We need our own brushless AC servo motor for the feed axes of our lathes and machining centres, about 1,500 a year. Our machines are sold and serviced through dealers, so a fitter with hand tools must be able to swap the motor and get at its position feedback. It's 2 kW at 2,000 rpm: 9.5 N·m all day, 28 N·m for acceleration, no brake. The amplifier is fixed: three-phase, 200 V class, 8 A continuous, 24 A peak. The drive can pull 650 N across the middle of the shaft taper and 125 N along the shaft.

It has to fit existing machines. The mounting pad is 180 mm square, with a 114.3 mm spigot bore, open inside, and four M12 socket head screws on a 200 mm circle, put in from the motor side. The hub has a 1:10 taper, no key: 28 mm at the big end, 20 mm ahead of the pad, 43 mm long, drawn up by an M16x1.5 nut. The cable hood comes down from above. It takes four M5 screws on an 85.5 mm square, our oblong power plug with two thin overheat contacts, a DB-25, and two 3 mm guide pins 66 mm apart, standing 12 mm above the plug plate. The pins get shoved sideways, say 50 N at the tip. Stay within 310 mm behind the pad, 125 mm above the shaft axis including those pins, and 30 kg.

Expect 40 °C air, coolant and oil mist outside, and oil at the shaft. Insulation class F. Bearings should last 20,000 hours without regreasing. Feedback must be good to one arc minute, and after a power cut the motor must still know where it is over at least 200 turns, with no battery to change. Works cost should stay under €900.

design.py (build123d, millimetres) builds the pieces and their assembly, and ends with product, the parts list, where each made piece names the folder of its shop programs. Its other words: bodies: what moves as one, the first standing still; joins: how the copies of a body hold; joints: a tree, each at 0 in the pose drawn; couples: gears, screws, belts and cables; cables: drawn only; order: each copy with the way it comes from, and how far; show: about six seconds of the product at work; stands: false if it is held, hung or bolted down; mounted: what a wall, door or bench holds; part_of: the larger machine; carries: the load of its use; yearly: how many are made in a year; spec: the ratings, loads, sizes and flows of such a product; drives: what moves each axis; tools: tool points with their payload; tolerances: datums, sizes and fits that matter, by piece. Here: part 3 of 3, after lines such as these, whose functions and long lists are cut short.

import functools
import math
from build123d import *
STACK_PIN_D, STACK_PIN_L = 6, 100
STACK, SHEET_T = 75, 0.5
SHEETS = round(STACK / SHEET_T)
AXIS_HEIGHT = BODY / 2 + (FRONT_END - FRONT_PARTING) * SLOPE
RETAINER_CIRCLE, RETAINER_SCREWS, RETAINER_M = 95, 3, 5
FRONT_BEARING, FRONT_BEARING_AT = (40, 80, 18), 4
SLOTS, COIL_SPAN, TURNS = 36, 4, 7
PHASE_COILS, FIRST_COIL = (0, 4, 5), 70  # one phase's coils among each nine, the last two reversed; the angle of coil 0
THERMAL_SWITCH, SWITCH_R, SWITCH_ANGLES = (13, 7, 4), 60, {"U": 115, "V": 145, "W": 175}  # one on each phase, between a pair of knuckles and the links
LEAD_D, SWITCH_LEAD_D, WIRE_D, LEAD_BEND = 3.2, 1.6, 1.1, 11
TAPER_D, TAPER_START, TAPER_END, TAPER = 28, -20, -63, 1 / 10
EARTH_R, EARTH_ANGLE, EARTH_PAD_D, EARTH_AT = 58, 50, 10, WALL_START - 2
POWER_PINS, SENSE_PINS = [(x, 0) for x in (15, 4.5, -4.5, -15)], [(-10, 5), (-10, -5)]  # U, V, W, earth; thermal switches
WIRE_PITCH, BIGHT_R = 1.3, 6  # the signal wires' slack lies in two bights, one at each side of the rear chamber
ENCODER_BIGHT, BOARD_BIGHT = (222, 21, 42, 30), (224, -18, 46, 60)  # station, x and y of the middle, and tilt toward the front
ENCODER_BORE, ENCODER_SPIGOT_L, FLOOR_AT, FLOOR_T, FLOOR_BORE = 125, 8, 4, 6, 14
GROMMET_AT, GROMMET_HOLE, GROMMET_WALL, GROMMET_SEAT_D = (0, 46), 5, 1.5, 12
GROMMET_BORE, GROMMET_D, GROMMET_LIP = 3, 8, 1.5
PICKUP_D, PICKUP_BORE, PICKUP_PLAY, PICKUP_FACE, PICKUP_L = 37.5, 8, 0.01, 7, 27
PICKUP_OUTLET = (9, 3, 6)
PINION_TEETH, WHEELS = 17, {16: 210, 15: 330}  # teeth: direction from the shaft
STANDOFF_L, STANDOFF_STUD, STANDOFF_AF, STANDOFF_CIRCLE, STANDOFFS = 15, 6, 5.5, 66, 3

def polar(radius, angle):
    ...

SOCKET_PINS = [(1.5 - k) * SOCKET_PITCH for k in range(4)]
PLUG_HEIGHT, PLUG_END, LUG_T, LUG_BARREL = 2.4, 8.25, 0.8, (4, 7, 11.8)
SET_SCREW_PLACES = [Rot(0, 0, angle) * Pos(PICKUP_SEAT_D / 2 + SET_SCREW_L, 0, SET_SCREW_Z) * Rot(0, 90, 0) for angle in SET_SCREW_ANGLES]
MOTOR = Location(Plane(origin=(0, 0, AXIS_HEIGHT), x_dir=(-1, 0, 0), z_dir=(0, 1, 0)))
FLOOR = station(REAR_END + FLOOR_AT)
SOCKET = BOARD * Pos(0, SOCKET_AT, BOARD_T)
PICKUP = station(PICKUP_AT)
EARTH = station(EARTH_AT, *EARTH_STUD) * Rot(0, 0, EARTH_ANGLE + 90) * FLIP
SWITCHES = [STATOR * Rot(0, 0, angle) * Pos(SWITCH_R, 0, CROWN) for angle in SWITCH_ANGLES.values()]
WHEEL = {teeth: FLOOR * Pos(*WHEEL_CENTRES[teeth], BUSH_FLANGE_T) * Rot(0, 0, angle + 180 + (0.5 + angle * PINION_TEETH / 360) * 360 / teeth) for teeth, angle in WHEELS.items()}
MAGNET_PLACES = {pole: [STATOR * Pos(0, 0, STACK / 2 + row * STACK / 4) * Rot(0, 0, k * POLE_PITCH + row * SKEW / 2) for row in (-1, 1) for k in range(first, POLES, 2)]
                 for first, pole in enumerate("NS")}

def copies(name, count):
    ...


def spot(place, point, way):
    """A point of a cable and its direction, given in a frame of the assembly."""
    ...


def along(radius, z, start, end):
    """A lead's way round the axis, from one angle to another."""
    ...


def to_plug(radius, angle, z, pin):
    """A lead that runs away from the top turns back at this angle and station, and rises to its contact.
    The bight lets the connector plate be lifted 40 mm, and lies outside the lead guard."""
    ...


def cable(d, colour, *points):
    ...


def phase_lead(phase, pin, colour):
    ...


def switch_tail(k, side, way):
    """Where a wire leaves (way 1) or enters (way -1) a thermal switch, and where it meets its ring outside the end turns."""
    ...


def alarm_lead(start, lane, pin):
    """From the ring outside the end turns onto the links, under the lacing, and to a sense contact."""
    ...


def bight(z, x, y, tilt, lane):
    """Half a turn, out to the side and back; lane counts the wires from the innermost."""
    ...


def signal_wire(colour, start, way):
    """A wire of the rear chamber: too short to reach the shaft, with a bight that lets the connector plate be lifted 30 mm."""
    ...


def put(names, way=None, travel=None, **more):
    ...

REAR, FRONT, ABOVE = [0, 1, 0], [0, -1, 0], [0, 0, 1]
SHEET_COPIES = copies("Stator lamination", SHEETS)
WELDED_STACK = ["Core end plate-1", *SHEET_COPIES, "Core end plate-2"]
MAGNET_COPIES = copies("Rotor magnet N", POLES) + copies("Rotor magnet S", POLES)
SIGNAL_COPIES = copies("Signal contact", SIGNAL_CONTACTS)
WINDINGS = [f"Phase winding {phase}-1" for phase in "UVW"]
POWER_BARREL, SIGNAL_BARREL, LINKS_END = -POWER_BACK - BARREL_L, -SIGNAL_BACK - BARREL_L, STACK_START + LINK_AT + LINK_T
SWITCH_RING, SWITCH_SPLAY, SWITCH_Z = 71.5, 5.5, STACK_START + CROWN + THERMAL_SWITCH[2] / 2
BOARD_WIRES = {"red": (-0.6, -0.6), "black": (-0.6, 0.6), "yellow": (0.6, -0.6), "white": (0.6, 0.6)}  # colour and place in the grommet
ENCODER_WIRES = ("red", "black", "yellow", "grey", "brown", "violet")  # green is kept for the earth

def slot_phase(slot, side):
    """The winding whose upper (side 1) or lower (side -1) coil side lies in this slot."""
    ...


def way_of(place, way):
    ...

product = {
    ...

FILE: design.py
    "joins": [
        *[[a, b, "weld"] for a, b in zip(WELDED_STACK, WELDED_STACK[1:])],  # a TIG seam down each groove
        *[[name, SHEET_COPIES[0], "glue"] for name in copies("Slot liner", SLOTS)],  # the impregnating varnish, which bonds each liner to every sheet
        *[[name, f"{piece}-{k + 1}", "glue"] for piece, side in (("Slot wedge", 1), ("Slot separator", -1)) for k in range(SLOTS) for name in (f"Slot liner-{k + 1}", slot_phase(k, side))],
        *[[pin, plate, "press"] for pin in copies("Stack pin", 2) for plate in copies("Core end plate", 2)],
        *[["Star splice-1", name, "solder"] for name in WINDINGS],
        *[[switch, name, "glue"] for switch, name in zip(copies("Thermal switch", 3), WINDINGS)],  # varnished in with the winding, as are tapes and guard
        *[["Lead guard-1", name, "glue"] for name in WINDINGS],
        *[[f"{end} phase tape-1", WINDINGS[0], "tie"] for end in ("Front", "Rear")],
        *[[name, WINDINGS[2], "tie"] for name in (*copies("Lead lacing", 2), "Switch lead lacing-1")],
        ["Rotor core-1", "Shaft-1", "press"],  # shrunk on hot
        *[[name, "Rotor core-1", "press"] for name in copies("Ring pin", 2)],
        *[[name, "Rotor core-1", "glue"] for name in copies("Rotor end ring", 2) + MAGNET_COPIES],
        ["Magnet band-1", MAGNET_COPIES[0], "tie"],  # wound wet over all the magnets and both rings
        ["Front bearing inner ring-1", "Shaft-1", "press"],
        ["Rear bearing inner ring-1", "Shaft-1", "press"],
        ["Shaft seal-1", "Front bracket-1", "press"],
        *[[name, "Encoder housing-1", "press"] for name in copies("Wheel bush", 2)],  # on a shouldered sizing mandrel, which leaves the bore at 5 H7
        *[[f"{piece}-{k}", f"Counter wheel {teeth}T-1", "glue"] for piece in ("Wheel spindle", "Sensor magnet") for k, teeth in enumerate(WHEELS, 1)],
        ["Board socket-1", "Encoder board-1", "solder"],
        ["Board plug-1", "Board socket-1", "press"],  # its friction lock, which a hand undoes
        ["Grommet-1", "Encoder housing-1", "snap"],
        *[[name, "Connector plate-1", "glue"] for name in ("Power plug-1", "Signal plug shell-1")],  # sealant under the flanges, beside the screws
        ["Signal plug insert-1", "Signal plug shell-1", "crimp"],
        *[[name, "Signal plug insert-1", "press"] for name in SIGNAL_COPIES],
        ["Nameplate-1", SHEET_COPIES[SHEETS // 2], "glue"],  # both labels stick to the painted stack, not to one sheet
        ["Label-1", SHEET_COPIES[8], "glue"],
    ],
    "joints": [
        {"name": "shaft", "type": "hinge", "on": "frame", "moves": "rotor", "at": [0, FRONT_BEARING_AT, AXIS_HEIGHT], "axis": FRONT},
        *[{"name": f"counter {teeth}", "type": "hinge", "on": "frame", "moves": f"counter {teeth}", "at": list(place.position), "axis": FRONT} for teeth, place in WHEEL.items()],
    ],
    "couples": [{"follows": f"counter {teeth}", "drive": "shaft", "ratio": -PINION_TEETH / teeth, "between": [f"Counter wheel {teeth}T-1", "Encoder pinion-1"]} for teeth in WHEELS],
    "drives": [{"joint": "shaft", "by": [WINDINGS[0], MAGNET_COPIES[0]], "rated": 9.5, "peak": 28, "speed": 12000, "brake": False}],
    "tools": [{"on": "Shaft-1", "at": [0, (TAPER_START + TAPER_END) / 2, AXIS_HEIGHT], "payload_kg": 65}],  # not a weight but the rated pull across the taper
    # Rails, all from the amplifier in the machine's cabinet, which also holds the fuses, the current limit and the stop circuit:
    #   200 V three-phase, 8 A rated and 24 A peak: power contacts 1 to 3, 2.5 mm2 leads laced to the links, windings U, V and W, star splice
    #   earth: power contact 4, 2.5 mm2 lead, lug with a screw of its own on the rear housing
    #   24 V, 10 mA alarm loop: the two sense contacts, sleeved leads in the orange of an interlock, three thermal switches in series; the amplifier cuts the phases when it opens
    #   5 V, 0.1 A with the BiSS clock and data pairs: six signal contacts, the angle encoder's own leads
    #   5 V, 0.1 A and the RS-485 pair: four signal contacts, grommet with a tie behind it, keyed plug J1 on the encoder board, which counts the turns
    "cables": [
        *[phase_lead(phase, pin, colour) for phase, pin, colour in zip("UVW", POWER_PINS, ("red", "white", "black"))],
        cable(LEAD_D, "green", spot(EARTH, (LUG_BARREL[2], 0, LUG_BARREL[0] / 2), (1, 0, 0)), spot(MOTOR, (*polar(EARTH_R + 7, EARTH_ANGLE - 24), EARTH_AT - 14), (*polar(0.5, EARTH_ANGLE - 24), -1)),
              *along(SWITCH_RING, EARTH_AT - 25, EARTH_ANGLE - 12, EARTH_ANGLE - 4), *to_plug(SWITCH_RING, EARTH_ANGLE, 0, POWER_PINS[3])[-3:]),
        *[cable(SWITCH_LEAD_D, "orange", *switch_tail(k, 1, 1), *switch_tail(k + 1, -1, -1)) for k in range(2)],
        alarm_lead([*switch_tail(0, -1, 1), *along(SWITCH_RING, SWITCH_Z, 100, 85), *along(SWITCH_RING, LINKS_END, 72, 71)[:1]], "U", SENSE_PINS[1]),
        alarm_lead([*switch_tail(2, 1, 1), spot(MOTOR, (*polar(SWITCH_RING, SWITCH_ANGLES["W"] + SWITCH_SPLAY + 4), SWITCH_Z + 5), (0, 0, 1)),
                    *along(SWITCH_RING, SWITCH_Z + 10, SWITCH_ANGLES["W"] + SWITCH_SPLAY, FIRST_COIL + 5)], "V", SENSE_PINS[0]),
        *[signal_wire(colour, [spot(PICKUP, ((2.5 - k) * WIRE_PITCH, (PICKUP_D + PICKUP_OUTLET[1]) / 2, PICKUP_L - 1 - PICKUP_OUTLET[2] / 2), (0, 1, 0)),
                               *bight(*ENCODER_BIGHT, 5 - k)], 2 + k) for k, colour in enumerate(ENCODER_WIRES)],
        *[signal_wire(colour, [spot(SOCKET, (x, PLUG_END, PLUG_HEIGHT), (0, 1, 0)), *[spot(FLOOR * Pos(*GROMMET_AT), (*place, z), (0, 0, -1)) for z in (GROMMET_LIP + 2.5, -FLOOR_T)],
                               *bight(*BOARD_BIGHT, 3 - k)], 17 - k) for k, (x, (colour, place)) in enumerate(zip(SOCKET_PINS, BOARD_WIRES.items()))],
    ],
    "order": [
        # The sheets are threaded onto the pins, round a mandrel in their bore, and pressed and welded there
        {"group": "core", "steps": [
            put(WELDED_STACK[0]), put(copies("Stack pin", 2), REAR, 15), *[put(name, REAR, STACK_PIN_L - k * SHEET_T) for k, name in enumerate(WELDED_STACK[1:])]]},
        {"group": "stator", "steps": [
            put("@core"), put(copies("Slot liner", SLOTS), REAR, 85),
            # Separators, tapes and switches go in as the coils are laid, before the links are laced down
            put(copies("Slot separator", SLOTS), REAR, 85),
            *[put(name, in_place="wound") for name in (*WINDINGS, "Front phase tape-1", "Rear phase tape-1")],
            put(copies("Slot wedge", SLOTS), FRONT, 105),
            put("Star splice-1", REAR, 10), *[put(name, way_of(place, (1, 0, 0)), 20) for name, place in zip(copies("Thermal switch", 3), SWITCHES)],
            put([*copies("Lead lacing", 2), "Switch lead lacing-1"], in_place="tied"), put("Lead guard-1", REAR, 30)]},

        {"group": "rotor", "steps": [
            put("Shaft-1"), put("Rotor core-1", REAR, 215), put("Ring pin-1", FRONT, 12), put("Ring pin-2", REAR, 12), put("Rotor end ring-1", FRONT, 145), put("Rotor end ring-2", REAR, 140),
            *[put(name, way_of(place, (1, 0, 0)), 20) for name, place in zip(MAGNET_COPIES, MAGNET_PLACES["N"] + MAGNET_PLACES["S"])],
            put("Magnet band-1", in_place="wound"),
            put("Bearing retainer-1", FRONT, 115), put(["Front bearing inner ring-1", "Front bearing outer ring-1"], FRONT, 110), put("Circlip-1", FRONT, 90),
            put(["Rear bearing inner ring-1", "Rear bearing outer ring-1"], REAR, 80)]},
        {"group": "rear end", "steps": [
            put("Rear housing-1"), put("Earth lug-1", FRONT, 70), put("Earth lock washer-1", FRONT, 70), put("Earth screw-1", FRONT, 80), put("Stator O-ring-2", FRONT, 10)]},
        {"group": "holder", "steps": [put("Bearing holder-1"), put("Wave washer-1", FRONT, 25)]},
        *[{"group": f"wheel {teeth}", "steps": [put(f"Wheel spindle-{k}"), put(f"Counter wheel {teeth}T-1", REAR, 10), put(f"Sensor magnet-{k}", REAR, 5)]} for k, teeth in enumerate(WHEELS, 1)],
        {"group": "turn counter", "steps": [
            put("Encoder housing-1"), put(copies("Wheel bush", 2), REAR, 30), put("Grommet-1", REAR, 30), put("Cable tie-1", in_place="tied"), put("Housing O-ring-1", FRONT, 10),
            *[step for k, teeth in enumerate(WHEELS, 1) for step in (put(f"@wheel {teeth}", REAR, 35), put(f"E-clip-{k}", way_of(WHEEL[teeth], (-1, 0, 0)), 8))],
            put(copies("Standoff", STANDOFFS), REAR, 30)]},
        {"group": "board", "steps": [put("Encoder board-1"), put("Board socket-1", FRONT, 8)]},
        {"group": "lid", "steps": [put("End cover-1"), put("Cover O-ring-1", FRONT, 10)]},
        {"group": "plug plate", "steps": [
            put("Connector plate-1"),
            put(["Power plug-1", *copies("Power contact", 4), *copies("Sense contact", 2)], [0, 0, -1], 10), put(copies("Power plug screw", 2), ABOVE, 10),
            put(["Signal plug shell-1", "Signal plug insert-1", *SIGNAL_COPIES], [0, 0, -1], 10), put(copies("Signal plug screw", 2), ABOVE, 10)]},
        put("Front bracket-1"), put("Stator O-ring-1", REAR, 10), put("@rotor", REAR, 145),
        put(copies("Sealing ring", RETAINER_SCREWS), FRONT, 85), put(copies("Retainer screw", RETAINER_SCREWS), FRONT, 115), put("Shaft seal-1", FRONT, 85),
        put("@stator", REAR, 230), put("@rear end", REAR, 135), put(copies("Tie washer", 4), REAR, 65), put(copies("Tie bolt", 4), REAR, 215),
        put("@holder", REAR, 80), put(copies("Holder screw", 4), REAR, 65),
        # The collar's screws are reached through the rear window, one after the other; then two phases are energised and the encoder's zero is stored
        put(["Angle encoder-1", "Angle encoder sleeve-1"], REAR, 55), put(copies("Tether screw", 2), REAR, 55),
        *[put(name, way_of(PICKUP * place, (0, 0, 1)), 10) for name, place in zip(copies("Collar screw", 2), SET_SCREW_PLACES)],
        put("@turn counter", REAR, 25), put(copies("Encoder housing screw", 4), REAR, 40),
        put("Encoder pinion-1", REAR, 25), put("Pinion washer-1", REAR, 15), put("Pinion screw-1", REAR, 25),
        put("@board", REAR, 15), put(copies("Board screw", STANDOFFS), REAR, 15), put("Board plug-1", path=[[0, 0, 6], [0, 20, 0]]),
        put("@lid", REAR, 15), put(copies("Cover screw", 4), REAR, 20),
        # The leads are drawn up through the windows, and their contacts clicked into the plugs, the power plug's first, before the plate goes down
        put("Plate gasket-1", ABOVE, 10), put(copies("Shim", 6), ABOVE, 10), put("@plug plate", ABOVE, 20), put(copies("Plate screw", 4), ABOVE, 15), put(copies("Guide pin", 2), ABOVE, 15),
        put("Nameplate-1", ABOVE, 10), put("Label-1", ABOVE, 10),
    ],
    "show": [{"move": {"shaft": 720}, "seconds": 2}, {"move": {"shaft": 630}, "seconds": 0.7}, {"move": {"shaft": -360}, "seconds": 2.3}, {"move": {"shaft": 0}, "seconds": 1}],
    "carries": [{"on": ["Shaft-1"], "newtons": 650}],
    "stands": False,
    "mounted": ["Front bracket-1"],
    "part_of": "machine tool feed axis",
    "spec": {
        "size": [178, 360, 199],
        "grams": 27000,
        "volts": 200, "watts": 2000,
        "mates": [["Front bracket-1", "PCD 200"], ["Shaft-1", "M16x1.5"]],
        "loads": [{"joint": "shaft", "newton_metres": 28}, {"on": "Shaft-1", "newtons": 650, "way": [0, 0, -1], "at": [0, (TAPER_START + TAPER_END) / 2, AXIS_HEIGHT]},
                  {"on": "Shaft-1", "newtons": 125, "way": REAR}],
    },
}
